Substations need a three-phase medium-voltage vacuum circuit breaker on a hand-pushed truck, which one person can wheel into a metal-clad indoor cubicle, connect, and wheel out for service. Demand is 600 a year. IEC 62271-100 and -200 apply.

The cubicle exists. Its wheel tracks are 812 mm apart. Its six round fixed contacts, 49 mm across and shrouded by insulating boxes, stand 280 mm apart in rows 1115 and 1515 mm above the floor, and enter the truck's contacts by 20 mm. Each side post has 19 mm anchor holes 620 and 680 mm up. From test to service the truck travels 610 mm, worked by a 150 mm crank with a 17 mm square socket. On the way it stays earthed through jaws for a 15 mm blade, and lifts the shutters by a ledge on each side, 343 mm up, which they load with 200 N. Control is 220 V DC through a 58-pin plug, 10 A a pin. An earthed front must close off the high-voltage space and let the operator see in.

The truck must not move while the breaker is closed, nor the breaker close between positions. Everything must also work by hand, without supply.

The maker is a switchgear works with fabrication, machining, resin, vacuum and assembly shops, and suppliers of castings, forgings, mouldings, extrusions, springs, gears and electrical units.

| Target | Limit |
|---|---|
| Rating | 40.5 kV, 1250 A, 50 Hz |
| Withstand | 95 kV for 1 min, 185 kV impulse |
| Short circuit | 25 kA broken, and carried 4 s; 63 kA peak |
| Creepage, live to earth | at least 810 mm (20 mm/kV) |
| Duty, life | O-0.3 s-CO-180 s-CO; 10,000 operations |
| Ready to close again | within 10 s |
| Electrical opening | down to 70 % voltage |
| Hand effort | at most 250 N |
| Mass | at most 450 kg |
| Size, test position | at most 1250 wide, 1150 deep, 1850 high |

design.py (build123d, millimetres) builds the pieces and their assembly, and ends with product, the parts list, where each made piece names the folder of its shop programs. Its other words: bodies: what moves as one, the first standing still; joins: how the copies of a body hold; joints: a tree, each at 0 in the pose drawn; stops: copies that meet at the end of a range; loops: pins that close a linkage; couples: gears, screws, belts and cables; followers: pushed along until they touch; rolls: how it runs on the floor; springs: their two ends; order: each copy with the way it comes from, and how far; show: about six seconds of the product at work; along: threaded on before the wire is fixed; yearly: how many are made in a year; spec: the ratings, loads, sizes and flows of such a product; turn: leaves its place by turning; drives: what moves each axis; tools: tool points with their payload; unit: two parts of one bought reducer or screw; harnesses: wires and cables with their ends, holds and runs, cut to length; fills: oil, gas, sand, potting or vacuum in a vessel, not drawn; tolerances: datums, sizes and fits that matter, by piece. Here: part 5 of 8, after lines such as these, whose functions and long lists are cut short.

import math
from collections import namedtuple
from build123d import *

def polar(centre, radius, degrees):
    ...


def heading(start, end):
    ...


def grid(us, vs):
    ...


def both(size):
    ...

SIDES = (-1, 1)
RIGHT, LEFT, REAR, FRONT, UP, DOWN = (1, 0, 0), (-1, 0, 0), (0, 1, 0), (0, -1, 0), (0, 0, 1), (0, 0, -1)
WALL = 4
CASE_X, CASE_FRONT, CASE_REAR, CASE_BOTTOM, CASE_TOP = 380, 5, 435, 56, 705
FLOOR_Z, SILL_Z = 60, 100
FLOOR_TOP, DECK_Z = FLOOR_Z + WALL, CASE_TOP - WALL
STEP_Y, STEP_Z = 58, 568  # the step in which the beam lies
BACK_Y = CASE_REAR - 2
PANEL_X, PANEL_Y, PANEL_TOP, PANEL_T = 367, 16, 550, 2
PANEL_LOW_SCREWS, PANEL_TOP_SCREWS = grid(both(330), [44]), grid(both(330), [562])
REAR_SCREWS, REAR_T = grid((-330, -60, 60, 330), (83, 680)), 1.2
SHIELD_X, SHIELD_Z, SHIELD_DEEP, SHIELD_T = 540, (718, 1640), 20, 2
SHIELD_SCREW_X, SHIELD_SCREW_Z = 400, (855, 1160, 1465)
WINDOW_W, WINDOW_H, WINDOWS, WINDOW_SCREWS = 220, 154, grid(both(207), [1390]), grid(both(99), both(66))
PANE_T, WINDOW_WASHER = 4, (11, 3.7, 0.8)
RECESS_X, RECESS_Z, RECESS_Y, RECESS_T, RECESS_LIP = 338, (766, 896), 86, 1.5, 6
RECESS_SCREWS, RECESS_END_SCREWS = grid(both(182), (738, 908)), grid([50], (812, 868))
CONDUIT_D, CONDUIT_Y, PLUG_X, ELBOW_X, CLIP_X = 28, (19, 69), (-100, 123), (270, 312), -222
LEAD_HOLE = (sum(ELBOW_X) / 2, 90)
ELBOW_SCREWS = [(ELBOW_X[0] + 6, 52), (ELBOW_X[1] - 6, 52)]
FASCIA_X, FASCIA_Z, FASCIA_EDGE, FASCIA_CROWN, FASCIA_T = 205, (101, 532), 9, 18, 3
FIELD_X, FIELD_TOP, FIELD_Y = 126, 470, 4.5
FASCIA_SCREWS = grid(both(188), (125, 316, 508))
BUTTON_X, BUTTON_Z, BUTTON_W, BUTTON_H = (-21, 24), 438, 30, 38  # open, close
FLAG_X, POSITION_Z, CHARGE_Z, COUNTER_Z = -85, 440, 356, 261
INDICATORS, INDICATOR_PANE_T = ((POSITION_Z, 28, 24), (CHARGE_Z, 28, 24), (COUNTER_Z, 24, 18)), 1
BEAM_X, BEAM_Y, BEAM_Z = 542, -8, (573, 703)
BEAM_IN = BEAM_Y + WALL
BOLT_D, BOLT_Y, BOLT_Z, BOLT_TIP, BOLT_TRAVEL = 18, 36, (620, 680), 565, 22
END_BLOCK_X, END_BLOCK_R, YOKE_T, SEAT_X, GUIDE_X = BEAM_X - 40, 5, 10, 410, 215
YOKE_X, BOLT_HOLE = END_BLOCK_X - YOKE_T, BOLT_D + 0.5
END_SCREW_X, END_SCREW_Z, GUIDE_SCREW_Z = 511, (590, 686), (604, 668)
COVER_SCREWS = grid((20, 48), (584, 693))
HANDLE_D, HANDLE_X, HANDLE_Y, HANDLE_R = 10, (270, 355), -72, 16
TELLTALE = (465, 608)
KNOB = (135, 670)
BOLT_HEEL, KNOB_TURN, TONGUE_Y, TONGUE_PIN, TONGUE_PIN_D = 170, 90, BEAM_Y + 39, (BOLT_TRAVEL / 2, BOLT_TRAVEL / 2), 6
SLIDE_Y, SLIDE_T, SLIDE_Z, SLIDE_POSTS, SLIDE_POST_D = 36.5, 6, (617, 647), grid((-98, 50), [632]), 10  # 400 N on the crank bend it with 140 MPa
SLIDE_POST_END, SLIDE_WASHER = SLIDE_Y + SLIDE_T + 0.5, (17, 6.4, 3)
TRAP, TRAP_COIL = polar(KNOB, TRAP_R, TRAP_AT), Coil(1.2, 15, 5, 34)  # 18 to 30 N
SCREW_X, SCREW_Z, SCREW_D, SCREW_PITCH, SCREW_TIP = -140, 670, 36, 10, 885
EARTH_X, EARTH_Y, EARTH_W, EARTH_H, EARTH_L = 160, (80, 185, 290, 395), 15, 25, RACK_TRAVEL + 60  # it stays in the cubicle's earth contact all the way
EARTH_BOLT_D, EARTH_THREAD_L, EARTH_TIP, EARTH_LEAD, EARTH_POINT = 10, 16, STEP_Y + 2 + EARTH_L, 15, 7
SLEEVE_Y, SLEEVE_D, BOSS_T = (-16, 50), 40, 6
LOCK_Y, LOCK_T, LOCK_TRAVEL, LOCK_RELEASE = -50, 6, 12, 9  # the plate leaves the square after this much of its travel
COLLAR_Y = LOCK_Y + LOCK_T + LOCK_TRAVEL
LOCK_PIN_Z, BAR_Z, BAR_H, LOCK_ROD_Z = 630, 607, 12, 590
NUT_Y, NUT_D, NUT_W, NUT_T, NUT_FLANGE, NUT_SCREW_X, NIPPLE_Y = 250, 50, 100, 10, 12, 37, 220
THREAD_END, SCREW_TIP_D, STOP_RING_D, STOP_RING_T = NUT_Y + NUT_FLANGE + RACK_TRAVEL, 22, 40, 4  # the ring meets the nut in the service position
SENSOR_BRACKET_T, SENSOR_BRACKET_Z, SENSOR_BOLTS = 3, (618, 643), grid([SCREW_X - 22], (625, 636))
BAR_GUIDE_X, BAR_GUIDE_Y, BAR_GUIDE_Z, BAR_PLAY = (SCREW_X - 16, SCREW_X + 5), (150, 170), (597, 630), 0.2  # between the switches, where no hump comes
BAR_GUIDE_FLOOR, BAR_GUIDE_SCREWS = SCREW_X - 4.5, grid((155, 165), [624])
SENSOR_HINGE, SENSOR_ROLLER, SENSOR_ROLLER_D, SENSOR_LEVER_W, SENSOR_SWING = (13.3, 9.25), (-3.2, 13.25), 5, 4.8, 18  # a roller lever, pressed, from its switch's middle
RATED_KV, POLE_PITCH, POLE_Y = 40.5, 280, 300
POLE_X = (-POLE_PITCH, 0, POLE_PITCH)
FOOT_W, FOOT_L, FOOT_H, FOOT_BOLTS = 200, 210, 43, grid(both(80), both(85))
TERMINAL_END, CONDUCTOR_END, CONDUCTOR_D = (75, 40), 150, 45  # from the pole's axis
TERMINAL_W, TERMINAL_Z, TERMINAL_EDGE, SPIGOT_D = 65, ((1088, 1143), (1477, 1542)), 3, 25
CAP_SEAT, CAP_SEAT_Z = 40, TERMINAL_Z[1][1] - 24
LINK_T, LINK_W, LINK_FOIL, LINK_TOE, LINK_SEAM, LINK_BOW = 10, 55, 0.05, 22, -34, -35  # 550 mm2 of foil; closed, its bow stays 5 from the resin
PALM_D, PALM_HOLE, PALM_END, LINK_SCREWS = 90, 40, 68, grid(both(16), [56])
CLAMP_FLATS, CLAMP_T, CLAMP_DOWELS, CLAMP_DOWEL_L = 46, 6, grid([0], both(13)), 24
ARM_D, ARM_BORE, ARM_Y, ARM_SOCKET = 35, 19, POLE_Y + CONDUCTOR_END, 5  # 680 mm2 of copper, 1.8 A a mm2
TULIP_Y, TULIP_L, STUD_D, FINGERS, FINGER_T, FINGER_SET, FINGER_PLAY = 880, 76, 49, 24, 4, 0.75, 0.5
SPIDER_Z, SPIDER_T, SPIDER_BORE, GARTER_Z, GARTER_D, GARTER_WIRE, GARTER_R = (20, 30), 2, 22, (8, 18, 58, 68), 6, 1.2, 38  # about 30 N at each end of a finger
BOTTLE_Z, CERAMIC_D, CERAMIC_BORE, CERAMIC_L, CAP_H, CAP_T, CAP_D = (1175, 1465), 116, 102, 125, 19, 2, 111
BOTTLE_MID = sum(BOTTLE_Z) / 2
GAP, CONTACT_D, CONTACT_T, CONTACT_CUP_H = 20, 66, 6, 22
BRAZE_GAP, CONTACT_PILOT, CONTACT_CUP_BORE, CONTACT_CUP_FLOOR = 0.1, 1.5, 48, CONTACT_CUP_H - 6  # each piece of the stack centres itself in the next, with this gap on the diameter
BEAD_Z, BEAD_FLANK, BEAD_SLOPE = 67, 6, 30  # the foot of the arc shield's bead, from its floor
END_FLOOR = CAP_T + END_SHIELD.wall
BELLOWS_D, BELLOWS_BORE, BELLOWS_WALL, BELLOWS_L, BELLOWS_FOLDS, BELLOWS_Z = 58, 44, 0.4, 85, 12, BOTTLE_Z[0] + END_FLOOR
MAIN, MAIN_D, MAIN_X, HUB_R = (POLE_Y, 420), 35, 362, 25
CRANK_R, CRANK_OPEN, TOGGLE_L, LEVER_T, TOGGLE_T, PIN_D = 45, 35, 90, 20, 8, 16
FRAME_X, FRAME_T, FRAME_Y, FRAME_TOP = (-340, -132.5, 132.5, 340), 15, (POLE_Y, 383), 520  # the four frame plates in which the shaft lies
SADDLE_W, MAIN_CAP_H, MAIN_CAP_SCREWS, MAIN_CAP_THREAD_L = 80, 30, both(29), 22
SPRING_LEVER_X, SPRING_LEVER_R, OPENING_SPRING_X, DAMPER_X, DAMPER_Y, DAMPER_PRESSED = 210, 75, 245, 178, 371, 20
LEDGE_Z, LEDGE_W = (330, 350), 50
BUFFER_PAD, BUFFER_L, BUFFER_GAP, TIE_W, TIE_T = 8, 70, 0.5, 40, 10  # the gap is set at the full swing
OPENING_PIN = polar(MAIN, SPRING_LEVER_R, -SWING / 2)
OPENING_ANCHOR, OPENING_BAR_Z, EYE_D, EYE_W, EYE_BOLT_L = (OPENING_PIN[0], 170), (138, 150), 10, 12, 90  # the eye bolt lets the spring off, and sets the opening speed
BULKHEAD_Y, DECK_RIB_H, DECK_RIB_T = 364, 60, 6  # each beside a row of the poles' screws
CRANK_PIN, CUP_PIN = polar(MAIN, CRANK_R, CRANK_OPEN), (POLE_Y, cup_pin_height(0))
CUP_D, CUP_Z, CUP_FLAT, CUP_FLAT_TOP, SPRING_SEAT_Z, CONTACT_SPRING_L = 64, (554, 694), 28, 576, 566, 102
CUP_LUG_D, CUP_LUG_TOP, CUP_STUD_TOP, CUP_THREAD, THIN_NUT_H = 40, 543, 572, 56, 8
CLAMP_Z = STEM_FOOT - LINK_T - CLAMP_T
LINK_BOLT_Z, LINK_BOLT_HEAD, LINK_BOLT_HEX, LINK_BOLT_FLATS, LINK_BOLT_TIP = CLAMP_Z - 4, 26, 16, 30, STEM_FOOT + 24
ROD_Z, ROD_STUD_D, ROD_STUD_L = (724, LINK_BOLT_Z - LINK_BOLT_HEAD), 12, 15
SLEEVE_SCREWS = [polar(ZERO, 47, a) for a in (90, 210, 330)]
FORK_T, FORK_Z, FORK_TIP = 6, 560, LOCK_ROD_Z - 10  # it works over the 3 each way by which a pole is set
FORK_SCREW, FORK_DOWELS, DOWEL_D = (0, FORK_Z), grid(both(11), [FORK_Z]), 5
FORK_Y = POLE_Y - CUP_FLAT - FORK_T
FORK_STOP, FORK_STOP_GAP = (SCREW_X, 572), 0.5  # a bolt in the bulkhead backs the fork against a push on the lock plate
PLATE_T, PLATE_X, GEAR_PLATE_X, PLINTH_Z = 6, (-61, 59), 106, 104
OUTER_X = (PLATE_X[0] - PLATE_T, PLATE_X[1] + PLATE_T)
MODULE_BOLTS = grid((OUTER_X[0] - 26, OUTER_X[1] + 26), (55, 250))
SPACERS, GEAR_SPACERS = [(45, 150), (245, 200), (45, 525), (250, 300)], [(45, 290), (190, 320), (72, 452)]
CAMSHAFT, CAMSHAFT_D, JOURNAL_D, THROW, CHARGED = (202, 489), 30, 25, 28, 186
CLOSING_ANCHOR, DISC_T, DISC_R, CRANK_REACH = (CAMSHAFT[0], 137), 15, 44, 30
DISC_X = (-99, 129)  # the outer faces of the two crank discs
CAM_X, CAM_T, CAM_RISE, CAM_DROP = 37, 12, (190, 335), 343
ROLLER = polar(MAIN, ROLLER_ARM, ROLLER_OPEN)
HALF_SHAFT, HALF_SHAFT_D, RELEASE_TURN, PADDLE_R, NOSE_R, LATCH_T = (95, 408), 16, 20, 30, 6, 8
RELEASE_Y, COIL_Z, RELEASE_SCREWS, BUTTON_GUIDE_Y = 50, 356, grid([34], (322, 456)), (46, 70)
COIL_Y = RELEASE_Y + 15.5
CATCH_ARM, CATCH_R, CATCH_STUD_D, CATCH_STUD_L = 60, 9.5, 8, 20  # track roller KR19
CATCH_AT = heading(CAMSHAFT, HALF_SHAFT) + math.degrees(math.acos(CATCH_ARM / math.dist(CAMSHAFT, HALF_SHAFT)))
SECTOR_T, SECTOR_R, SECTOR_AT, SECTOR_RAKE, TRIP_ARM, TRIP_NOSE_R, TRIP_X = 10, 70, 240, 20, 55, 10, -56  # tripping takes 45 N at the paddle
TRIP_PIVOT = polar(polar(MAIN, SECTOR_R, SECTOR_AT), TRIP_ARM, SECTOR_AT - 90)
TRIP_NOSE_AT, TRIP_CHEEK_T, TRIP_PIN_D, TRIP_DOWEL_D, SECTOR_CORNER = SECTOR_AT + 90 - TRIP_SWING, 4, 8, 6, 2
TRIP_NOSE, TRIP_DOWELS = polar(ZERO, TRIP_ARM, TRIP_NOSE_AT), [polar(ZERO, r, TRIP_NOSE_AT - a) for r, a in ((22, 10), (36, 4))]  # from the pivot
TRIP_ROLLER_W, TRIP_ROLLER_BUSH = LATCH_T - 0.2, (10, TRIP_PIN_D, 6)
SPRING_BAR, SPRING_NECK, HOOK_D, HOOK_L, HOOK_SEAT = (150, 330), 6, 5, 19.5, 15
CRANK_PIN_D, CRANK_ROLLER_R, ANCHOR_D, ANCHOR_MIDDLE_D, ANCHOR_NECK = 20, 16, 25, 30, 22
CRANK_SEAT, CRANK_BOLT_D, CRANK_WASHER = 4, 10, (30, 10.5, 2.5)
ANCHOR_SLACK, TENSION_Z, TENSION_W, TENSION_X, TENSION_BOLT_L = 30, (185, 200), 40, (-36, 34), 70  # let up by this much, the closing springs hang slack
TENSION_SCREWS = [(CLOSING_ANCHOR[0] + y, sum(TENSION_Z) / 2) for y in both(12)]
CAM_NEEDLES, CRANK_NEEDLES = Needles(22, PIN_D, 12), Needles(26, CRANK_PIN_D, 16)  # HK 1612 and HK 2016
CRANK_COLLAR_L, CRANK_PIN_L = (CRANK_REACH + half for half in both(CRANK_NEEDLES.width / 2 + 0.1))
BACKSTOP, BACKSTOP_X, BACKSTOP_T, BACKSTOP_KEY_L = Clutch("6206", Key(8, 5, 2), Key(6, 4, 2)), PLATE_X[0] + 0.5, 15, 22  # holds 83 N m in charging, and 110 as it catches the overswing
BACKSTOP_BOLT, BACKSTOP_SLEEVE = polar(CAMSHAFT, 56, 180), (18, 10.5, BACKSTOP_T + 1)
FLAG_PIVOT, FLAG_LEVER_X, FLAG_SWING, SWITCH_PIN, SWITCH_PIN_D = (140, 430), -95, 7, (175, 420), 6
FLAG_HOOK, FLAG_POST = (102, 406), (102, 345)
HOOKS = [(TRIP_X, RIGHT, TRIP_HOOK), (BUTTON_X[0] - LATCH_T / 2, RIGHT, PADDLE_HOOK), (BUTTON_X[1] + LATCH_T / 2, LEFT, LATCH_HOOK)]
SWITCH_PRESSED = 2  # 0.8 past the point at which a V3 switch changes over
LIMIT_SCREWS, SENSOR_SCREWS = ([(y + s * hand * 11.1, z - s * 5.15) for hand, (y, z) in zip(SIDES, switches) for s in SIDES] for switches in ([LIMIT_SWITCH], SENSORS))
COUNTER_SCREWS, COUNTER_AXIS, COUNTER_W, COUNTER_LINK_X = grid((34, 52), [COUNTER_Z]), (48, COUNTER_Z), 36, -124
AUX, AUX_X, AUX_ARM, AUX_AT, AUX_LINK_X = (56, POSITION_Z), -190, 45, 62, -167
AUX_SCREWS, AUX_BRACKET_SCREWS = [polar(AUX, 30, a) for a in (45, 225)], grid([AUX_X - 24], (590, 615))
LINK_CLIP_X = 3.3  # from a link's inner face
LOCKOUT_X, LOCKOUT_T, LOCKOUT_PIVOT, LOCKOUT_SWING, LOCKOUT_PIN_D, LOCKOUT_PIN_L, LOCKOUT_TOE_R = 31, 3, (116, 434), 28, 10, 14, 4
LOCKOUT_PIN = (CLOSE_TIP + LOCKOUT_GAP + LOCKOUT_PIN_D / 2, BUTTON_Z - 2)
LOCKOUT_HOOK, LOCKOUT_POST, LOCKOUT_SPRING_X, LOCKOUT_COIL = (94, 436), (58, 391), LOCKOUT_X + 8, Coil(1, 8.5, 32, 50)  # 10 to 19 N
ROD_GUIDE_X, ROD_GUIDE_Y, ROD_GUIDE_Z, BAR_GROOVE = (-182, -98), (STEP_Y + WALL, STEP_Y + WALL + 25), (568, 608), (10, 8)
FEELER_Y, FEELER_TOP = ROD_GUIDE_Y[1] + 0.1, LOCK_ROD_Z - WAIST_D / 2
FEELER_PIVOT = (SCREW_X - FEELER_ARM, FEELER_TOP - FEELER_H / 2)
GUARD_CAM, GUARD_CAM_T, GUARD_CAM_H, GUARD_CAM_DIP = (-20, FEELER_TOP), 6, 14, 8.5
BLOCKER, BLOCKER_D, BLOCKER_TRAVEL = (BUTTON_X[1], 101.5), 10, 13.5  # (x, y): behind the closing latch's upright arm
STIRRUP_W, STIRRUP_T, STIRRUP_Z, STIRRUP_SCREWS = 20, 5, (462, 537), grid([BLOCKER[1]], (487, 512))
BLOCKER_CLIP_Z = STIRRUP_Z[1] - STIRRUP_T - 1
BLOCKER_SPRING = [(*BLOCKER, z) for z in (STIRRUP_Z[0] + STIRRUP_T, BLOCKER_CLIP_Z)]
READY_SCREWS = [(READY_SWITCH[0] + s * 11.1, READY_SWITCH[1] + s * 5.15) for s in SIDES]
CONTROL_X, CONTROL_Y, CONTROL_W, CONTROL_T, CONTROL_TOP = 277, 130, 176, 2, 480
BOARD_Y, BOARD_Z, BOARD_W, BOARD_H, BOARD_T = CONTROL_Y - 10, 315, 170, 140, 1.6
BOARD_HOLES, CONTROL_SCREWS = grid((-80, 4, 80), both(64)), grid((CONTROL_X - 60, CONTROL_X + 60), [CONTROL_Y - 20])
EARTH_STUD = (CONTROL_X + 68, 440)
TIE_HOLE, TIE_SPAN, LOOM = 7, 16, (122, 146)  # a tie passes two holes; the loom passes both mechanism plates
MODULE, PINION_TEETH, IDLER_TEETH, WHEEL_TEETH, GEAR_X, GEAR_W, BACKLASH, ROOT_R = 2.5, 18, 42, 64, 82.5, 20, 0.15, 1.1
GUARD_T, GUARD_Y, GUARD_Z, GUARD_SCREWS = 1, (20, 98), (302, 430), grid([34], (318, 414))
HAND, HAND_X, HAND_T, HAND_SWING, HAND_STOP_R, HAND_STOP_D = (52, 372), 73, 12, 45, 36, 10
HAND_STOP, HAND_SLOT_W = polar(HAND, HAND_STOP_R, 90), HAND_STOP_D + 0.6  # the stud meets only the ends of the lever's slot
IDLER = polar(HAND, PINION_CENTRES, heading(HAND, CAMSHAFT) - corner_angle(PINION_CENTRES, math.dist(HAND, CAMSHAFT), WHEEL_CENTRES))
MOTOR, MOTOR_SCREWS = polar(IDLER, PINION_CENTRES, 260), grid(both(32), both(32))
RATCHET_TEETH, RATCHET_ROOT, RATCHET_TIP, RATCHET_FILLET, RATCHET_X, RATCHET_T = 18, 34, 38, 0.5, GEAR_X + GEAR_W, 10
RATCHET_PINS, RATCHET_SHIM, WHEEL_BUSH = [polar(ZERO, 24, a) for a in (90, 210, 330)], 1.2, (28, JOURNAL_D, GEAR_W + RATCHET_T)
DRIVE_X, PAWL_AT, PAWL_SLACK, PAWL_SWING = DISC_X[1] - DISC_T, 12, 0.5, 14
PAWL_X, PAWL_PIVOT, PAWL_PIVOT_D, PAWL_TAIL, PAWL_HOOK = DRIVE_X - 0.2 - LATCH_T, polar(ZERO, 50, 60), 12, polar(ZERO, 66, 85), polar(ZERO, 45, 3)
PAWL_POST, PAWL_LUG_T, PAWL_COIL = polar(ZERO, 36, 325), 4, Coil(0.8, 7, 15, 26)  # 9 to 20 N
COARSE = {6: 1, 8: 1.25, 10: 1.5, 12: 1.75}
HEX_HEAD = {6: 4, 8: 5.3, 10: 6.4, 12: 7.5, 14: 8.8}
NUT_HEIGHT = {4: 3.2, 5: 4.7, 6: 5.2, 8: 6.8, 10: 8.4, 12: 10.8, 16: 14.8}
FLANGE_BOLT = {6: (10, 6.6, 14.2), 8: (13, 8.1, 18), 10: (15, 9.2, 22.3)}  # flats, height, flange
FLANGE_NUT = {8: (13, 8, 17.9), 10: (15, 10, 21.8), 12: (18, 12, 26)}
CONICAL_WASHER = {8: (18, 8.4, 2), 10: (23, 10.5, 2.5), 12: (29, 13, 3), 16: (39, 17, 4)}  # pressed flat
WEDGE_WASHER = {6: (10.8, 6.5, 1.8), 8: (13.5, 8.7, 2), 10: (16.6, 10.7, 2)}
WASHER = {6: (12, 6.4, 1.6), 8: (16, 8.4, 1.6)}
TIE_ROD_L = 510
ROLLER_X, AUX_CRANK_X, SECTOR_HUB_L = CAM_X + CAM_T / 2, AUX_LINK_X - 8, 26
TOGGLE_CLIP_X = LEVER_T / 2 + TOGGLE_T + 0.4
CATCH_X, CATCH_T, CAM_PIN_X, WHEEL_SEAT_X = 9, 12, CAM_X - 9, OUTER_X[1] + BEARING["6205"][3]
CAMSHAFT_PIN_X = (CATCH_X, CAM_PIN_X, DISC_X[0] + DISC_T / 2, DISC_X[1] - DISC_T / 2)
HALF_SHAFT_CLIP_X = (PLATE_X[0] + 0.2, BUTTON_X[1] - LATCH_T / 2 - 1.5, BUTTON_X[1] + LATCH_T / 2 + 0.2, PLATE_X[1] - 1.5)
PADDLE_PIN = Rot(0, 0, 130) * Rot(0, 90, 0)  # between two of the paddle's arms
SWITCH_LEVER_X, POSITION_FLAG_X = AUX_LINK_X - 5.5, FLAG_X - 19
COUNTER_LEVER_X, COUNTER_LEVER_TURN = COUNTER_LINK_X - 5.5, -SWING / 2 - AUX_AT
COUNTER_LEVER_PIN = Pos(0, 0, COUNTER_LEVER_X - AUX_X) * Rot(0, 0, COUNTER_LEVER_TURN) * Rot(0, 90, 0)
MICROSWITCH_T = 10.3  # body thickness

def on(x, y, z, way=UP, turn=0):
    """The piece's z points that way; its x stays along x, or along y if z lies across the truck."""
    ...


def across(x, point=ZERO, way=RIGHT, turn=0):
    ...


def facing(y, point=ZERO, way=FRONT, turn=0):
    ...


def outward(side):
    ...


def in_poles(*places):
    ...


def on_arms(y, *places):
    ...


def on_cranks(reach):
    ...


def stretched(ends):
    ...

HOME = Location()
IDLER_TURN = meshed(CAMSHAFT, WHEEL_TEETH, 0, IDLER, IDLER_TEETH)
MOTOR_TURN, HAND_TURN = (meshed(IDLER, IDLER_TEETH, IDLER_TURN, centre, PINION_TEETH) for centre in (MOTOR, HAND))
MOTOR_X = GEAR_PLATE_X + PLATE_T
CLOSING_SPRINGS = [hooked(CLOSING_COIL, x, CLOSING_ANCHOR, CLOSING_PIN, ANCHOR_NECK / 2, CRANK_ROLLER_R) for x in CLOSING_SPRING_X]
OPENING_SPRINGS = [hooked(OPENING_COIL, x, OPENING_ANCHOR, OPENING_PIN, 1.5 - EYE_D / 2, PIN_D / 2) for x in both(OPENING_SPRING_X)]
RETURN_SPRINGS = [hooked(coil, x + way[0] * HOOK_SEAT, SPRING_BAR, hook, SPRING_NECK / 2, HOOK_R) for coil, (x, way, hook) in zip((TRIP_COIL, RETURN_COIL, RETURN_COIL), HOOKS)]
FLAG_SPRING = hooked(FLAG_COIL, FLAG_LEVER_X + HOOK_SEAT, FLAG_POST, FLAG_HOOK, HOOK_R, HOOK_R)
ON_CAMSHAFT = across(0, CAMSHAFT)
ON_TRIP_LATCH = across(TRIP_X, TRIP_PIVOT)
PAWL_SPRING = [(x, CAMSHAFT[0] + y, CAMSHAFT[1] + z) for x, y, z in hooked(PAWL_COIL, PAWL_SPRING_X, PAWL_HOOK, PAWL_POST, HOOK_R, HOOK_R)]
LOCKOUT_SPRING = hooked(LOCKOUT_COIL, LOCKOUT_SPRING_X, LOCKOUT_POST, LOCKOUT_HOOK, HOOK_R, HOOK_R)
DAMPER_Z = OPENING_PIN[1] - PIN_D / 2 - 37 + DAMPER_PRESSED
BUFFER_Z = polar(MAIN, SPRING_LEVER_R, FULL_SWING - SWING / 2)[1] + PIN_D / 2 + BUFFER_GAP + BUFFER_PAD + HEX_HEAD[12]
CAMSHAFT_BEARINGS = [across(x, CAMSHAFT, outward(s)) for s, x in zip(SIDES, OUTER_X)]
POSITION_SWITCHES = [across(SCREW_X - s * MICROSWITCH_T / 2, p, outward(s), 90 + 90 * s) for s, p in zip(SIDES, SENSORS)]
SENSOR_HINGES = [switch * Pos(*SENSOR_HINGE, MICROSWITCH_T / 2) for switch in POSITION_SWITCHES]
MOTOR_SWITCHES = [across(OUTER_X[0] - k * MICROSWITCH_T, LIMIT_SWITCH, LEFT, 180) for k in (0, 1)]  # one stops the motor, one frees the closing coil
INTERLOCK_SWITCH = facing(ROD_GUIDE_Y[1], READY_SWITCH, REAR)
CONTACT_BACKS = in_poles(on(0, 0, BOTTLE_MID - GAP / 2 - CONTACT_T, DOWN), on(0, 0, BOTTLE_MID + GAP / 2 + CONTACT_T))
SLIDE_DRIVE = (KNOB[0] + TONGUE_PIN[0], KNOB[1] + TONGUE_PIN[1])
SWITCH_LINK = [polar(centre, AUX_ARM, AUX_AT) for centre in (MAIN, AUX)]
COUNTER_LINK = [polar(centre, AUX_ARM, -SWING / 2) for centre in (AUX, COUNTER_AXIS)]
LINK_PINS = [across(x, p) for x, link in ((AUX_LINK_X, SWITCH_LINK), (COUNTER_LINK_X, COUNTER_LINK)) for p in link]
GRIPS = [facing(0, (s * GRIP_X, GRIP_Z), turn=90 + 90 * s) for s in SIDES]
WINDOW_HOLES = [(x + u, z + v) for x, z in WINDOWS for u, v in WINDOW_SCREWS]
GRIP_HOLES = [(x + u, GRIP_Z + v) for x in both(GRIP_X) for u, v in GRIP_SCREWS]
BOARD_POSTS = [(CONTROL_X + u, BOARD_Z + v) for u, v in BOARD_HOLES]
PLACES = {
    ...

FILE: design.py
    "Earth bar bolt": [on(EARTH_X, y, FLOOR_TOP + CONICAL_WASHER[EARTH_BOLT_D][2]) for y in EARTH_Y],
    "Front panel": [HOME],
    "Front panel screw": [facing(STEP_Y - PANEL_T, p) for p in PANEL_TOP_SCREWS],
    "Front panel bolt": [on(*p, FLOOR_Z - PANEL_T, DOWN) for p in PANEL_LOW_SCREWS],
    "Fascia": [facing(PANEL_Y)],
    "Indicator pane": [facing(FIELD_Y + FASCIA_T + INDICATOR_PANE_T, (FLAG_X, (COUNTER_Z + POSITION_Z) / 2))],
    "Fascia screw": [facing(PANEL_Y + PANEL_T, p, REAR) for p in FASCIA_SCREWS],
    "Rear cover": [facing(BACK_Y + REAR_T)],
    "Rear cover screw": [facing(BACK_Y + REAR_T, p, REAR) for p in REAR_SCREWS],
    # shield
    "Shield": [HOME],
    "Shield washer": [facing(0, p) for p in grid(both(SHIELD_SCREW_X), SHIELD_SCREW_Z)],
    "Shield bolt": [facing(-WASHER[8][2], p) for p in grid(both(SHIELD_SCREW_X), SHIELD_SCREW_Z)],
    "Shield nut": [facing(SHIELD_T + WALL, p, REAR) for p in grid(both(SHIELD_SCREW_X), SHIELD_SCREW_Z)],
    "Window frame": [facing(0, p) for p in WINDOWS],
    "Window pane": [facing(SHIELD_T, p, REAR) for p in WINDOWS],
    "Window washer": [facing(SHIELD_T + PANE_T, p, REAR) for p in WINDOW_HOLES],
    "Window screw": [facing(SHIELD_T + PANE_T + WINDOW_WASHER[2], p, REAR) for p in WINDOW_HOLES],
    "Handle tray": GRIPS,
    "Handle bail": GRIPS,
    "Handle screw": [facing(-2.5, p) for p in GRIP_HOLES],
    "Handle nut": [facing(SHIELD_T, p, REAR) for p in GRIP_HOLES],
    "Instruction plate": [facing(0, (0, 1004))],
    "Rating plate": [facing(0, (-452, 1600))],
    "Recess box": [HOME],
    "Recess end": [across(-RECESS_X - RECESS_T), across(RECESS_X)],
    "Recess end screw": [across(s * RECESS_X, p, outward(-s)) for s in SIDES for p in RECESS_END_SCREWS],
    "Recess end nut": [across(s * (RECESS_X + 2 * RECESS_T), p, outward(s)) for s in SIDES for p in RECESS_END_SCREWS],
    "Recess washer": [facing(0, p) for p in RECESS_SCREWS],
    "Recess bolt": [facing(-WASHER[8][2], p) for p in RECESS_SCREWS],
    "Recess nut": [facing(SHIELD_T + RECESS_T, p, REAR) for p in RECESS_SCREWS],
    "Lead cover": [HOME],
    "Deck strip": [HOME],
    "Lead grommet": [on(*LEAD_HOLE, CASE_TOP)],
    "Conduit clip": [on(CLIP_X, CONDUIT_Y[0], RECESS_Z[0])],
    "Conduit elbow": [HOME],
    "Elbow screw": [on(*p, RECESS_Z[0] - RECESS_T, DOWN) for p in ELBOW_SCREWS],
    "Conduit": [HOME],
    "Control plug": [HOME],
    # beam and racking drive
    "Beam": [HOME],
    "Spring seat": [across(x) for x in both(SEAT_X - 3)],
    "Screw sleeve": [on(SCREW_X, SLEEVE_Y[0], SCREW_Z, REAR)],
    "Position bar": [on(SCREW_X, 0, BAR_Z)],
    "Guard cam": [on(GUARD_CAM[0], 0, GUARD_CAM[1])],
    "Slide post": [facing(0, p, REAR) for p in SLIDE_POSTS],
    "Trap tube": [facing(BEAM_IN, TRAP, REAR)],
    "Boss plate": [facing(BEAM_Y)],
    "Left end block": [HOME],
    "Right end block": [HOME],
    "End block bolt": [facing(BEAM_Y, p) for p in grid(both(END_SCREW_X), END_SCREW_Z)],
    "End cover": [across(-BEAM_X - 3), across(BEAM_X)],
    "End cover screw": [across(s * (BEAM_X + 3), p, outward(s)) for s in SIDES for p in COVER_SCREWS],
    "Bolt guide": [across(x) for x in both(GUIDE_X)],
    "Bolt guide bolt": [facing(BEAM_Y - BOSS_T * (x < 0), (x, z)) for x, z in grid(both(GUIDE_X), GUIDE_SCREW_Z)],
    "Latch bolt": [across(0, (BOLT_Y, BOLT_Z[0]), outward(s)) for s in SIDES],
    "Latch pin": [across(0, (BOLT_Y, BOLT_Z[1]), outward(s)) for s in SIDES],
    "Latch yoke": [across(x) for x in both(YOKE_X + YOKE_T / 2)],
    "Telltale pin": [facing(BOLT_Y + 6, TELLTALE)],
    "Latch spring": [across(s * SEAT_X, (BOLT_Y, BOLT_Z[1]), outward(s)) for s in SIDES],
    "Latch handle": [on(x, 0, BOLT_Z[0]) for x in both(sum(HANDLE_X) / 2)],
    "Latch handle screw": [facing(BOLT_Y + 6, (s * x, BOLT_Z[0]), REAR) for s in SIDES for x in HANDLE_X],
    "Lock housing": [facing(BEAM_Y, KNOB)],
    "Lock knob": [facing(BEAM_Y, KNOB)],
    "Lock housing nut": [facing(BEAM_IN, KNOB, REAR)],
    "Lock tongue": [facing(TONGUE_Y + WALL, KNOB)],
    "Lock tongue washer": [facing(TONGUE_Y + WALL, KNOB, REAR)],
    "Lock tongue screw": [facing(TONGUE_Y + WALL + 1.2, KNOB, REAR)],
    "Tongue pin": [facing(TONGUE_Y, SLIDE_DRIVE, REAR)],
    "Lock slide": [facing(SLIDE_Y + SLIDE_T)],
    "Slide washer": [facing(SLIDE_POST_END, p, REAR) for p in SLIDE_POSTS],
    "Slide screw": [facing(SLIDE_POST_END + SLIDE_WASHER[2], p, REAR) for p in SLIDE_POSTS],
    "Trap pin": [facing(0, TRAP, REAR)],
    "Trap spring": [facing(BEAM_IN, TRAP, REAR)],
    "Screw bush": [facing(y, (SCREW_X, SCREW_Z), way) for y, way in zip(SLEEVE_Y, (FRONT, REAR))],
    "Lead screw": [on(SCREW_X, 0, SCREW_Z, REAR)],
    "Lead nut": [on(SCREW_X, NUT_Y, SCREW_Z, REAR)],
    "Lead nut washer": [on(SCREW_X + x, NUT_Y + NUT_FLANGE, SCREW_Z, REAR) for x in both(NUT_SCREW_X)],
    "Lead nut screw": [on(SCREW_X + x, NUT_Y + NUT_FLANGE + WEDGE_WASHER[10][2], SCREW_Z, REAR) for x in both(NUT_SCREW_X)],
    "Grease nipple": [across(SCREW_X + NUT_D / 2, (NIPPLE_Y, SCREW_Z))],
    "Screw collar": [on(SCREW_X, COLLAR_Y, SCREW_Z, REAR)],
    "Collar pin": [across(SCREW_X, (COLLAR_Y + 6, SCREW_Z))],
    "Lock plate": [facing(LOCK_Y + LOCK_T, (SCREW_X, SCREW_Z))],
    "Lock guide pin": [on(SCREW_X, 0, LOCK_PIN_Z, REAR)],
    "Interlock rod": [on(SCREW_X, 0, LOCK_ROD_Z, REAR)],
    "Lock plate nut": [on(SCREW_X, LOCK_Y, z, FRONT) for z in (LOCK_PIN_Z, LOCK_ROD_Z)],
    "Lock spring": [on(SCREW_X, BEAM_Y - BOSS_T, LOCK_PIN_Z, FRONT)],
    "Lock pin clip": [on(SCREW_X, BEAM_IN, LOCK_PIN_Z, REAR)],
    "Travel stop ring": [on(SCREW_X, THREAD_END, SCREW_Z, REAR)],
    "Travel stop circlip": [on(SCREW_X, THREAD_END + STOP_RING_T + 0.05, SCREW_Z, REAR)],
    "Position switch bracket": [HOME],
    "Position bracket screw": [facing(NUT_Y - NUT_T - 3, p) for p in SENSOR_BOLTS],
    "Position switch": POSITION_SWITCHES,
    "Position switch plunger": [Pos(0, 0, SWITCH_PRESSED) * POSITION_SWITCHES[0], POSITION_SWITCHES[1]],
    "Position switch lever": [POSITION_SWITCHES[0], SENSOR_HINGES[1] * Rot(0, 0, -SENSOR_SWING) * SENSOR_HINGES[1].inverse() * POSITION_SWITCHES[1]],
    "Position switch screw": [across(SCREW_X + MICROSWITCH_T / 2, p) for p in SENSOR_SCREWS],
    "Bar guide": [HOME],
    "Bar guide screw": [across(BAR_GUIDE_X[0], p, LEFT) for p in BAR_GUIDE_SCREWS],
    "Interlock fork": [facing(FORK_Y + FORK_T)],
    "Fork dowel": [facing(FORK_Y, p, REAR) for p in FORK_DOWELS],
    "Fork washer": [facing(FORK_Y, FORK_SCREW)],
    "Fork screw": [facing(FORK_Y - WEDGE_WASHER[8][2], FORK_SCREW)],
    "Fork stop bolt": [facing(FORK_Y + FORK_T + FORK_STOP_GAP + HEX_HEAD[10], FORK_STOP)],
    "Fork stop nut": [facing(BULKHEAD_Y, FORK_STOP), facing(BULKHEAD_Y + WALL, FORK_STOP, REAR)],
    # closing interlock
    "Rod guide": [HOME],
    "Feeler": [on(FEELER_PIVOT[0], FEELER_Y, FEELER_PIVOT[1])],
    "Feeler pivot": [facing(ROD_GUIDE_Y[1], FEELER_PIVOT, REAR)],
    "Interlock switch": [INTERLOCK_SWITCH],
    "Interlock switch plunger": [Pos(0, 0, SWITCH_PRESSED) * INTERLOCK_SWITCH],
    "Interlock switch screw": [facing(ROD_GUIDE_Y[1] + MICROSWITCH_T, p, REAR) for p in READY_SCREWS],
    "Blocking pin guide": [HOME],
    "Blocking guide screw": [across(OUTER_X[1], p) for p in STIRRUP_SCREWS],
    "Blocking pin": [on(*BLOCKER, 0)],
    "Blocking pin spring": [on(*BLOCKER_SPRING[0])],
    "Blocking pin clip": [on(*BLOCKER, BLOCKER_CLIP_Z)],
    # vacuum interrupters; of each pair the lower copy comes first
    "Ceramic": in_poles(on(0, 0, BOTTLE_Z[0] + CAP_H), on(0, 0, BOTTLE_MID + 1)),
    "End cap": in_poles(on(0, 0, BOTTLE_Z[0]), on(0, 0, BOTTLE_Z[1], DOWN)),
    "End shield": in_poles(on(0, 0, BOTTLE_Z[0] + CAP_T), on(0, 0, BOTTLE_Z[1] - CAP_T, DOWN)),
    "Centre ring": in_poles(on(0, 0, BOTTLE_MID - 1)),
    "Arc shield": in_poles(on(0, 0, BOTTLE_MID + 2.1 + BEAD_Z, DOWN)),
    "Getter": in_poles(on(0, 0, BOTTLE_Z[1] - END_FLOOR, DOWN)),
    "Bellows": in_poles(on(0, 0, BELLOWS_Z)),
    "Bellows shield": in_poles(on(0, 0, BELLOWS_Z + BELLOWS_L + 1.5, DOWN)),
    "Fixed stem": in_poles(),
    "Moving stem": in_poles(),
    "Contact cup": CONTACT_BACKS,
    "Contact support": [back * Pos(0, 0, CONTACT_PILOT) for back in CONTACT_BACKS],
    "Contact": in_poles(on(0, 0, BOTTLE_MID - GAP / 2, DOWN), on(0, 0, BOTTLE_MID + GAP / 2)),
    "Stem guide": in_poles(on(0, 0, BOTTLE_Z[0])),
    # poles
    "Cushion": in_poles(),
    "Lower terminal": in_poles(),
    "Upper terminal": in_poles(),
    "Terminal washer": in_poles(on(0, 0, CAP_SEAT_Z)),
    "Terminal screw": in_poles(on(0, 0, CAP_SEAT_Z + CONICAL_WASHER[16][2])),
    "Terminal cap": in_poles(on(0, 0, TERMINAL_Z[1][1], DOWN)),
    "Lower conductor": on_arms(POLE_Y)[::2],
    "Upper conductor": on_arms(POLE_Y)[1::2],
    "Foot insert": in_poles(*[on(u, v, CASE_TOP) for u, v in FOOT_BOLTS]),
    "Pole body": in_poles(),
    "Pole washer": in_poles(*[on(u, v, DECK_Z, DOWN) for u, v in FOOT_BOLTS]),
    "Pole screw": in_poles(*[on(u, v, DECK_Z - CONICAL_WASHER[12][2], DOWN) for u, v in FOOT_BOLTS]),
    "Flexible link": in_poles(),
    "Link palm": in_poles(on(0, 0, TERMINAL_Z[0][0])),
    "Link washer": in_poles(*[on(u, v, TERMINAL_Z[0][0] - LINK_T, DOWN) for u, v in LINK_SCREWS]),
    "Link screw": in_poles(*[on(u, v, TERMINAL_Z[0][0] - LINK_T - CONICAL_WASHER[8][2], DOWN) for u, v in LINK_SCREWS]),
    "Link clamp": in_poles(on(0, 0, CLAMP_Z)),
    "Clamp dowel": in_poles(*[on(u, v, CLAMP_Z) for u, v in CLAMP_DOWELS]),
    "Link clamp washer": in_poles(on(0, 0, LINK_BOLT_Z)),
    "Link bolt": in_poles(),
    "Pull rod": in_poles(),
    "Rod stud": in_poles(),
    "Rod socket": in_poles(),
    "Adjusting nut": in_poles(on(0, 0, ROD_Z[0] - THIN_NUT_H)),
    "Spring plunger": in_poles(),
    "Contact spring": in_poles(on(0, 0, SPRING_SEAT_Z)),
    "Spring cup": in_poles(),
    "Cup eye": in_poles(),
    "Cup eye nut": in_poles(on(0, 0, CUP_Z[0], DOWN)),
    "Cup cap": in_poles(),
    "Cup guide": in_poles(on(0, 0, CASE_TOP)),
    "Cup guide washer": in_poles(*[on(u, v, CASE_TOP + 8) for u, v in SLEEVE_SCREWS]),
    "Cup guide screw": in_poles(*[on(u, v, CASE_TOP + 8 + WASHER[6][2]) for u, v in SLEEVE_SCREWS]),
    "Cup guide nut": in_poles(*[on(u, v, DECK_Z, DOWN) for u, v in SLEEVE_SCREWS]),
    # arms and tulips
    "Contact arm": on_arms(ARM_Y),
    "Arm sleeve": on_arms(ARM_Y),
    "Arm nose": on_arms(TULIP_Y),
    "Arm tie rod": on_arms(ARM_Y - 29 + TIE_ROD_L),
    "Arm washer": on_arms(TULIP_Y + SPIDER_Z[1] + SPIDER_T),
    "Arm nut": on_arms(TULIP_Y + SPIDER_Z[1] + SPIDER_T + CONICAL_WASHER[16][2]),
    "Tulip spider": on_arms(TULIP_Y, *[on(0, 0, z) for z in SPIDER_Z]),
    "Tulip spacer": on_arms(TULIP_Y + SPIDER_Z[0] + SPIDER_T),
    "Tulip finger": on_arms(TULIP_Y, *[Rot(0, 0, 360 * k / FINGERS) for k in range(FINGERS)]),
    "Garter spring": on_arms(TULIP_Y, *[on(0, 0, z) for z in GARTER_Z]),
    # main shaft
    "Main shaft": [across(0, MAIN)],
    "Bearing shell": [across(x, MAIN, RIGHT, turn) for turn in (180, 0) for x in FRAME_X],
    "Bearing cap": [across(x, MAIN) for x in FRAME_X],
    "Bearing cap washer": [on(x, MAIN[0] + y, MAIN[1] + MAIN_CAP_H) for x, y in grid(FRAME_X, MAIN_CAP_SCREWS)],
    "Bearing cap screw": [on(x, MAIN[0] + y, MAIN[1] + MAIN_CAP_H + WEDGE_WASHER[8][2]) for x, y in grid(FRAME_X, MAIN_CAP_SCREWS)],
    "Pole crank": [across(x, MAIN) for x in POLE_X],
    "Spring lever": [across(x, MAIN) for x in both(SPRING_LEVER_X)],
    "Latch sector": [across(TRIP_X - 1, MAIN)],
    "Roller lever": [across(ROLLER_X, MAIN)],
    "Switch crank": [across(AUX_CRANK_X, MAIN)],
    "Cam roller": [across(ROLLER_X - 7.3, ROLLER)],
    "Cam roller bearing": [across(ROLLER_X - CAM_NEEDLES.width / 2, ROLLER)],
    "Cam roller pin": [across(ROLLER_X - 14, ROLLER)],
    "Opening pin": [across(0, OPENING_PIN, outward(s)) for s in SIDES],
    "Opening spring": [stretched(ends) for ends in OPENING_SPRINGS],
    "Eye bolt": [on(x, *OPENING_ANCHOR) for x in both(OPENING_SPRING_X)],
    "Eye bolt nut": [on(x, OPENING_ANCHOR[0], OPENING_BAR_Z[0], DOWN) for x in both(OPENING_SPRING_X)],
    "Toggle link": [across(x + u, CRANK_PIN, turn=heading(CRANK_PIN, CUP_PIN)) for x, u in grid(POLE_X, both((LEVER_T + TOGGLE_T) / 2 + 0.2))],
    "Toggle pin": [across(x, p) for x in POLE_X for p in (CRANK_PIN, CUP_PIN)],
    "Toggle clip": [across(x + s * TOGGLE_CLIP_X, p, outward(s)) for x in POLE_X for p in (CRANK_PIN, CUP_PIN) for s in SIDES],
    "Damper body": [on(DAMPER_X, DAMPER_Y, DAMPER_Z)],
    "Damper rod": [on(DAMPER_X, DAMPER_Y, DAMPER_Z - DAMPER_PRESSED)],
    "Damper nut": [on(DAMPER_X, DAMPER_Y, LEDGE_Z[0], DOWN)],
    "Stop bolt": [on(-DAMPER_X, DAMPER_Y, OPENING_PIN[1] - PIN_D / 2 - HEX_HEAD[12])],
    "Stop nut": [on(-DAMPER_X, DAMPER_Y, LEDGE_Z[0], DOWN)],
    "Closing buffer": [on(x, DAMPER_Y, BUFFER_Z, DOWN) for x in both(DAMPER_X)],
    "Buffer nut": [on(x, DAMPER_Y, FRAME_TOP + TIE_T) for x in both(DAMPER_X)],
    # spring mechanism
    "Left mechanism plate": [HOME],
    "Right mechanism plate": [HOME],
    "Bearing housing": CAMSHAFT_BEARINGS,
    "Plate spacer": [across(PLATE_X[0], p) for p in SPACERS],
    "Plate screw": [across(x, p, outward(s)) for s, x in zip(SIDES, OUTER_X) for p in SPACERS + TENSION_SCREWS],
    "Mechanism bolt": [on(*p, PLINTH_Z + PLATE_T) for p in MODULE_BOLTS],
    "Plate grommet": [across(x, LOOM, outward(s)) for s, x in zip(SIDES, OUTER_X)],
    "Closing anchor": [across(0, CLOSING_ANCHOR)],
    "Tension bar": [HOME],
    "Tension bolt": [on(x, CLOSING_ANCHOR[0], CLOSING_ANCHOR[1] + ANCHOR_MIDDLE_D / 2 + TENSION_BOLT_L) for x in TENSION_X],
    "Tension nut": [on(x, CLOSING_ANCHOR[0], TENSION_Z[1]) for x in TENSION_X],
    "Spring bar": [across(0, SPRING_BAR)],
    "Camshaft": [across(0, CAMSHAFT)],
    "Camshaft bearing outer ring": CAMSHAFT_BEARINGS,
    "Camshaft bearing inner ring": CAMSHAFT_BEARINGS,
    "Backstop inner ring": [across(BACKSTOP_X, CAMSHAFT)],
    "Backstop outer ring": [across(BACKSTOP_X, CAMSHAFT)],
    "Camshaft key": [across(BACKSTOP_X, CAMSHAFT)],
    "Backstop key": [across(BACKSTOP_X, CAMSHAFT)],
    "Backstop arm": [across(BACKSTOP_X, CAMSHAFT)],
    "Backstop sleeve": [across(PLATE_X[0], BACKSTOP_BOLT)],
    "Backstop bolt": [across(PLATE_X[0] + BACKSTOP_SLEEVE[2], BACKSTOP_BOLT)],
    "Backstop nut": [across(OUTER_X[0], BACKSTOP_BOLT, LEFT)],
    "Closing cam": [across(CAM_X, CAMSHAFT, LEFT)],
    "Catch arm": [across(CATCH_X, CAMSHAFT)],
    "Catch roller": [across(CATCH_X + CATCH_T / 2, polar(CAMSHAFT, CATCH_ARM, CATCH_AT + CHARGED))],
    "Catch roller nut": [across(CATCH_X - CATCH_T / 2, polar(CAMSHAFT, CATCH_ARM, CATCH_AT + CHARGED), LEFT)],
    "Crank shim": [across(x, CAMSHAFT) for x in (DISC_X[0] + DISC_T, WHEEL_SEAT_X)],
    "Crank disc": [across(DISC_X[0], CAMSHAFT)],
    "Drive crank": [across(DRIVE_X, CAMSHAFT)],
    "Crank pin": on_cranks(0),
    "Crank roller": on_cranks(CRANK_REACH),
    "Crank roller bearing": on_cranks(CRANK_REACH - CRANK_NEEDLES.width / 2),
    "Crank washer": on_cranks(CRANK_PIN_L),
    "Crank bolt": on_cranks(CRANK_PIN_L + CRANK_WASHER[2]),
    "Camshaft pin": [on(x, *CAMSHAFT, FRONT) for x in CAMSHAFT_PIN_X],
    "Closing spring": [stretched(ends) for ends in CLOSING_SPRINGS],
    "Charging wheel": [across(GEAR_X, CAMSHAFT)],
    "Ratchet": [across(RATCHET_X, CAMSHAFT)],
    "Ratchet pin": [ON_CAMSHAFT * Pos(*p, GEAR_X + WHEEL_BUSH[2] / 2) for p in RATCHET_PINS],
    "Charging wheel bush": [across(GEAR_X, CAMSHAFT)],
    "Ratchet shim": [across(DRIVE_X, CAMSHAFT, LEFT)],
    "Drive pawl": [across(PAWL_X, CAMSHAFT)],
    "Pawl pivot": [ON_CAMSHAFT * Pos(*PAWL_PIVOT, DRIVE_X)],
    "Pawl post": [ON_CAMSHAFT * Pos(*PAWL_POST, DRIVE_X)],
    "Pawl spring": [stretched(PAWL_SPRING)],
    "Idler gear": [across(GEAR_X, IDLER, turn=IDLER_TURN)],

    "Idler bush": [across(GEAR_X - 14, IDLER, LEFT), across(GEAR_X + GEAR_W, IDLER)],
    "Idler axle": [across(0, IDLER)],
    "Gear plate": [across(GEAR_PLATE_X)],
    "Gear guard": [HOME],
    "Gear guard screw": [across(MOTOR_X + GUARD_T, p) for p in GUARD_SCREWS],
    "Gear spacer": [across(OUTER_X[1], p) for p in GEAR_SPACERS],
    "Gear plate screw": [across(x, p, outward(s)) for s, x in zip(SIDES, (PLATE_X[1], MOTOR_X)) for p in GEAR_SPACERS],
    "Charging motor": [across(MOTOR_X, MOTOR)],
    "Motor shaft": [across(MOTOR_X, MOTOR, turn=MOTOR_TURN)],
    "Motor washer": [across(MOTOR_X + 55, (MOTOR[0] + u, MOTOR[1] + v)) for u, v in MOTOR_SCREWS],
    "Motor screw": [across(MOTOR_X + 55 + WEDGE_WASHER[6][2], (MOTOR[0] + u, MOTOR[1] + v)) for u, v in MOTOR_SCREWS],
    "Motor pinion": [across(GEAR_X, MOTOR, turn=MOTOR_TURN)],
    "Motor pinion pin": [across(GEAR_X - 7, MOTOR, turn=MOTOR_TURN) * Rot(0, 90, 0)],
    "Hand pinion": [across(0, HAND, turn=HAND_TURN)],
    "Pinion bush": [across(x, HAND) for x in (PLATE_X[1], GEAR_PLATE_X)],
    "Pinion key": [across(HAND_X - 7, HAND, turn=HAND_TURN)],
    "Lever key": [across(HAND_X - 7, HAND)],
    "Hand clutch inner ring": [across(HAND_X - 7, HAND, turn=HAND_TURN)],
    "Hand clutch outer ring": [across(HAND_X - 7, HAND)],
    "Hand lever": [across(HAND_X, HAND)],
    "Hand lever stop": [across(0, HAND_STOP)],
    # latches, releases and indicators
    "Half shaft": [across(0, HALF_SHAFT)],
    "Half shaft bush": [across(x, HALF_SHAFT) for x in (OUTER_X[0], PLATE_X[1])],
    "Half shaft clip": [across(x, HALF_SHAFT, turn=270) for x in HALF_SHAFT_CLIP_X],
    "Trip paddle": [across(BUTTON_X[0], HALF_SHAFT)],
    "Paddle pin": [across(BUTTON_X[0], HALF_SHAFT) * PADDLE_PIN],
    "Closing latch": [across(BUTTON_X[1], HALF_SHAFT)],
    "Closing latch bush": [across(BUTTON_X[1] - LATCH_T / 2, HALF_SHAFT)],
    "Trip latch": [ON_TRIP_LATCH],
    "Trip latch bush": [ON_TRIP_LATCH],
    "Trip cheek": [ON_TRIP_LATCH * Pos(0, 0, z) for z in (-TRIP_CHEEK_T, LATCH_T)],
    "Trip cheek dowel": [ON_TRIP_LATCH * Pos(*p, -TRIP_CHEEK_T) for p in TRIP_DOWELS],
    "Trip roller": [ON_TRIP_LATCH * Pos(*TRIP_NOSE, (LATCH_T - TRIP_ROLLER_W) / 2)],
    "Trip roller bush": [ON_TRIP_LATCH * Pos(*TRIP_NOSE, (LATCH_T - TRIP_ROLLER_BUSH[2]) / 2)],
    "Trip roller pin": [ON_TRIP_LATCH * Pos(*TRIP_NOSE, -TRIP_CHEEK_T)],
    "Trip pivot": [across(0, TRIP_PIVOT)],
    "Trip pivot nut": [across(OUTER_X[0], TRIP_PIVOT, LEFT)],
    "Trip pivot clip": [across(TRIP_X + LATCH_T + 0.2, TRIP_PIVOT, turn=270)],
    "Hook pin": [*[across(x, hook, way) for x, way, hook in (*HOOKS, (FLAG_LEVER_X, RIGHT, FLAG_HOOK))], ON_CAMSHAFT * Pos(*PAWL_HOOK, PAWL_X)],
    "Trip latch spring": [stretched(RETURN_SPRINGS[0])],
    "Half shaft spring": [stretched(RETURN_SPRINGS[1])],
    "Closing latch spring": [stretched(RETURN_SPRINGS[2])],
    "Release bracket": [HOME],
    "Release bracket nut": [across(x - s * WALL, p, outward(-s)) for s, x in zip(SIDES, PLATE_X) for p in RELEASE_SCREWS],
    "Release bracket screw": [across(x, p, outward(s)) for s, x in zip(SIDES, OUTER_X) for p in RELEASE_SCREWS],
    "Button guide": [on(x, 0, BUTTON_Z, REAR) for x in BUTTON_X],
    "Button rod": [on(BUTTON_X[0], 0, BUTTON_Z, REAR)],
    "Close button rod": [on(BUTTON_X[1], 0, BUTTON_Z, REAR)],
    "Button spring": [on(x, BUTTON_GUIDE_Y[0], BUTTON_Z, FRONT) for x in BUTTON_X],
    "Button clip": [on(x, BUTTON_GUIDE_Y[1], BUTTON_Z, REAR, 90) for x in BUTTON_X],
    "Open button": [facing(10, (BUTTON_X[0], BUTTON_Z))],
    "Close button": [facing(10, (BUTTON_X[1], BUTTON_Z))],
    "Lockout pivot": [across(OUTER_X[1] - PLATE_X[0], LOCKOUT_PIVOT)],
    "Lockout clip": [across(LOCKOUT_X - 0.2, LOCKOUT_PIVOT, LEFT, 90)],
    "Lockout lever": [across(LOCKOUT_X, LOCKOUT_PIVOT)],
    "Lockout pin": [across(LOCKOUT_X + LOCKOUT_T, LOCKOUT_PIN, LEFT)],
    "Lockout hook": [across(LOCKOUT_X, LOCKOUT_HOOK)],
    "Lockout post": [across(OUTER_X[1], LOCKOUT_POST, LEFT)],
    "Lockout spring": [stretched(LOCKOUT_SPRING)],
    "Release coil": [on(x, COIL_Y, COIL_Z) for x in BUTTON_X],
    "Coil plunger": [on(x, COIL_Y, COIL_Z) for x in BUTTON_X],
    "Coil screw": [on(x, RELEASE_Y - WALL, COIL_Z + v, FRONT) for x, v in grid(BUTTON_X, both(14))],
    "Flag pivot": [across(0, FLAG_PIVOT)],
    "Flag clip": [across(FLAG_LEVER_X - 0.2, FLAG_PIVOT, LEFT)],
    "Charge flag": [across(FLAG_LEVER_X, FLAG_PIVOT)],
    "Flag pin": [across(FLAG_LEVER_X, SWITCH_PIN)],
    "Flag post": [across(PLATE_X[0], FLAG_POST, LEFT)],
    "Flag spring": [stretched(FLAG_SPRING)],
    "Motor switch": MOTOR_SWITCHES,
    "Motor switch plunger": [Pos(0, 0, -SWITCH_PRESSED) * switch for switch in MOTOR_SWITCHES],
    "Motor switch screw": [across(OUTER_X[0] - 2 * MICROSWITCH_T, p, LEFT) for p in LIMIT_SCREWS],
    "Counter": [across(OUTER_X[0])],
    "Counter arm": [across(OUTER_X[0], COUNTER_AXIS)],
    "Counter screw": [across(PLATE_X[0], p) for p in COUNTER_SCREWS],
    "Switch bracket": [HOME],
    "Switch bracket nut": [facing(STEP_Y + 2 * WALL, p, REAR) for p in AUX_BRACKET_SCREWS],
    "Switch bracket screw": [facing(STEP_Y, p) for p in AUX_BRACKET_SCREWS],
    "Auxiliary switch": [across(AUX_X, AUX)],
    "Switch spindle": [across(AUX_X, AUX)],
    "Auxiliary switch screw": [across(AUX_X + WALL, p) for p in AUX_SCREWS],
    "Switch lever": [across(SWITCH_LEVER_X, AUX), across(COUNTER_LEVER_X, AUX, turn=COUNTER_LEVER_TURN)],
    "Switch link": [across(AUX_LINK_X + 1.5, SWITCH_LINK[0], turn=heading(*SWITCH_LINK))],
    "Counter link": [across(COUNTER_LINK_X + 1.5, COUNTER_LINK[0], turn=heading(*COUNTER_LINK))],
    "Switch link pin": LINK_PINS,
    "Switch link clip": [pin * Pos(0, 0, LINK_CLIP_X) for pin in LINK_PINS],
    "Position flag": [across(POSITION_FLAG_X, AUX)],
    "Spindle pin": [*[on(x, *AUX, FRONT) for x in (SWITCH_LEVER_X, POSITION_FLAG_X - 5)], across(AUX_X, AUX) * COUNTER_LEVER_PIN],
    "Control plate": [HOME],
    "Control plate screw": [on(*p, FLOOR_TOP + CONTROL_T) for p in CONTROL_SCREWS],
    "Earth stud": [facing(CONTROL_Y + CONTROL_T, EARTH_STUD)],
    "Earth nut": [facing(CONTROL_Y - rise, EARTH_STUD) for rise in (0, NUT_HEIGHT[5] + 0.8)],
    "Board standoff": [facing(CONTROL_Y + CONTROL_T, p) for p in BOARD_POSTS],
    "Control board": [facing(BOARD_Y, (CONTROL_X, BOARD_Z))],
    "Board screw": [facing(BOARD_Y - BOARD_T, p) for p in BOARD_POSTS],
}


def placed(name, piece):
    return [place * piece for place in PLACES[name]]


# ---------------------------------------------------------------- materials, units and copies

def made(material, finish, **more):
    return {"material": material, "finish": finish, **more}


def bought(name, material, finish, grams, **more):
    return {"bought": name, "material": material, "finish": finish, "grams": grams, **more}


def thread(d, pitch, start, end, male=False):
    return {"male": male, "d": d, "pitch": pitch, "from": start, "to": end}


def threaded(entry, *threads):
    return {**entry, "threads": list(threads)}


def spring_pin(d, length):
    return bought(f"slotted spring pin ISO 8752 {d} x {length}, heavy duty", "spring steel", "blackened steel", round(0.0037 * d * d * length, 1))


def steel_grams(outside, bore, length):
    return round(0.00617 * (outside**2 - bore**2) * length, 1)


def conical_washer(d):
    return bought(f"conical spring washer DIN 6796 M{d}", "spring steel", "zinc steel", steel_grams(*CONICAL_WASHER[d]))


def wedge_washer(d):
    return bought(f"wedge-locking washer DIN 25201 M{d}, glued pair", "hardened steel", "zinc steel", steel_grams(*WEDGE_WASHER[d]))


def flange_bolt(d, length):
    flats, height, _ = FLANGE_BOLT[d]
    grams = round(steel_grams(1.1 * flats, 0, height) + steel_grams(0.9 * d, 0, length), 1)
    return threaded(bought(f"serrated hex flange bolt M{d} x {length}, class 8.8, DIN 6921", "steel", "zinc steel", grams), thread(d, COARSE[d], (0, 0, -2 * COARSE[d]), (0, 0, -length), male=True))


def flange_nut(d):
    flats, height, _ = FLANGE_NUT[d]
    return threaded(bought(f"serrated flange nut M{d}, class 8, DIN 6923", "steel", "zinc steel", steel_grams(1.1 * flats, d, height)), thread(d, COARSE[d], (0, 0, 0), (0, 0, height)))


def with_folders(pieces):
    return {name: entry if "bought" in entry else {"folder": name.lower().replace(" ", "_"), **entry} for name, entry in pieces.items()}


GREY = "#dde2de paint"
PAINTED, SHEET, PLATED = made("mild steel S235", GREY), made("steel DC01", GREY), made("mild steel S235", "zinc steel")
TURNED, LEVER, GEAR = made("free-cutting steel 11SMnPb30", "zinc steel"), made("steel C45", "zinc steel"), made("steel C45", "blackened steel")
ALLOY, SPRING = made("alloy steel 42CrMo4", "blackened steel"), made("spring steel", "blackened steel")
STRUCTURAL, GALVANISED = made("structural steel S355", GREY), made("galvanised steel DX51D", "zinc steel")
SHAFT_WELDMENT = made("structural steel S355", "zinc steel")
STAINLESS, SILVERED, OXYGEN_FREE = made("stainless steel 304", "stainless steel"), made("copper ETP", "silver"), made("copper OFHC", "copper")
EPOXY = made("cast epoxy", "#8e2418 plastic")
CONDUCTOR = threaded(SILVERED, thread(16, 2, (0, 0, CONDUCTOR_END), (0, 0, CONDUCTOR_END - 32)))
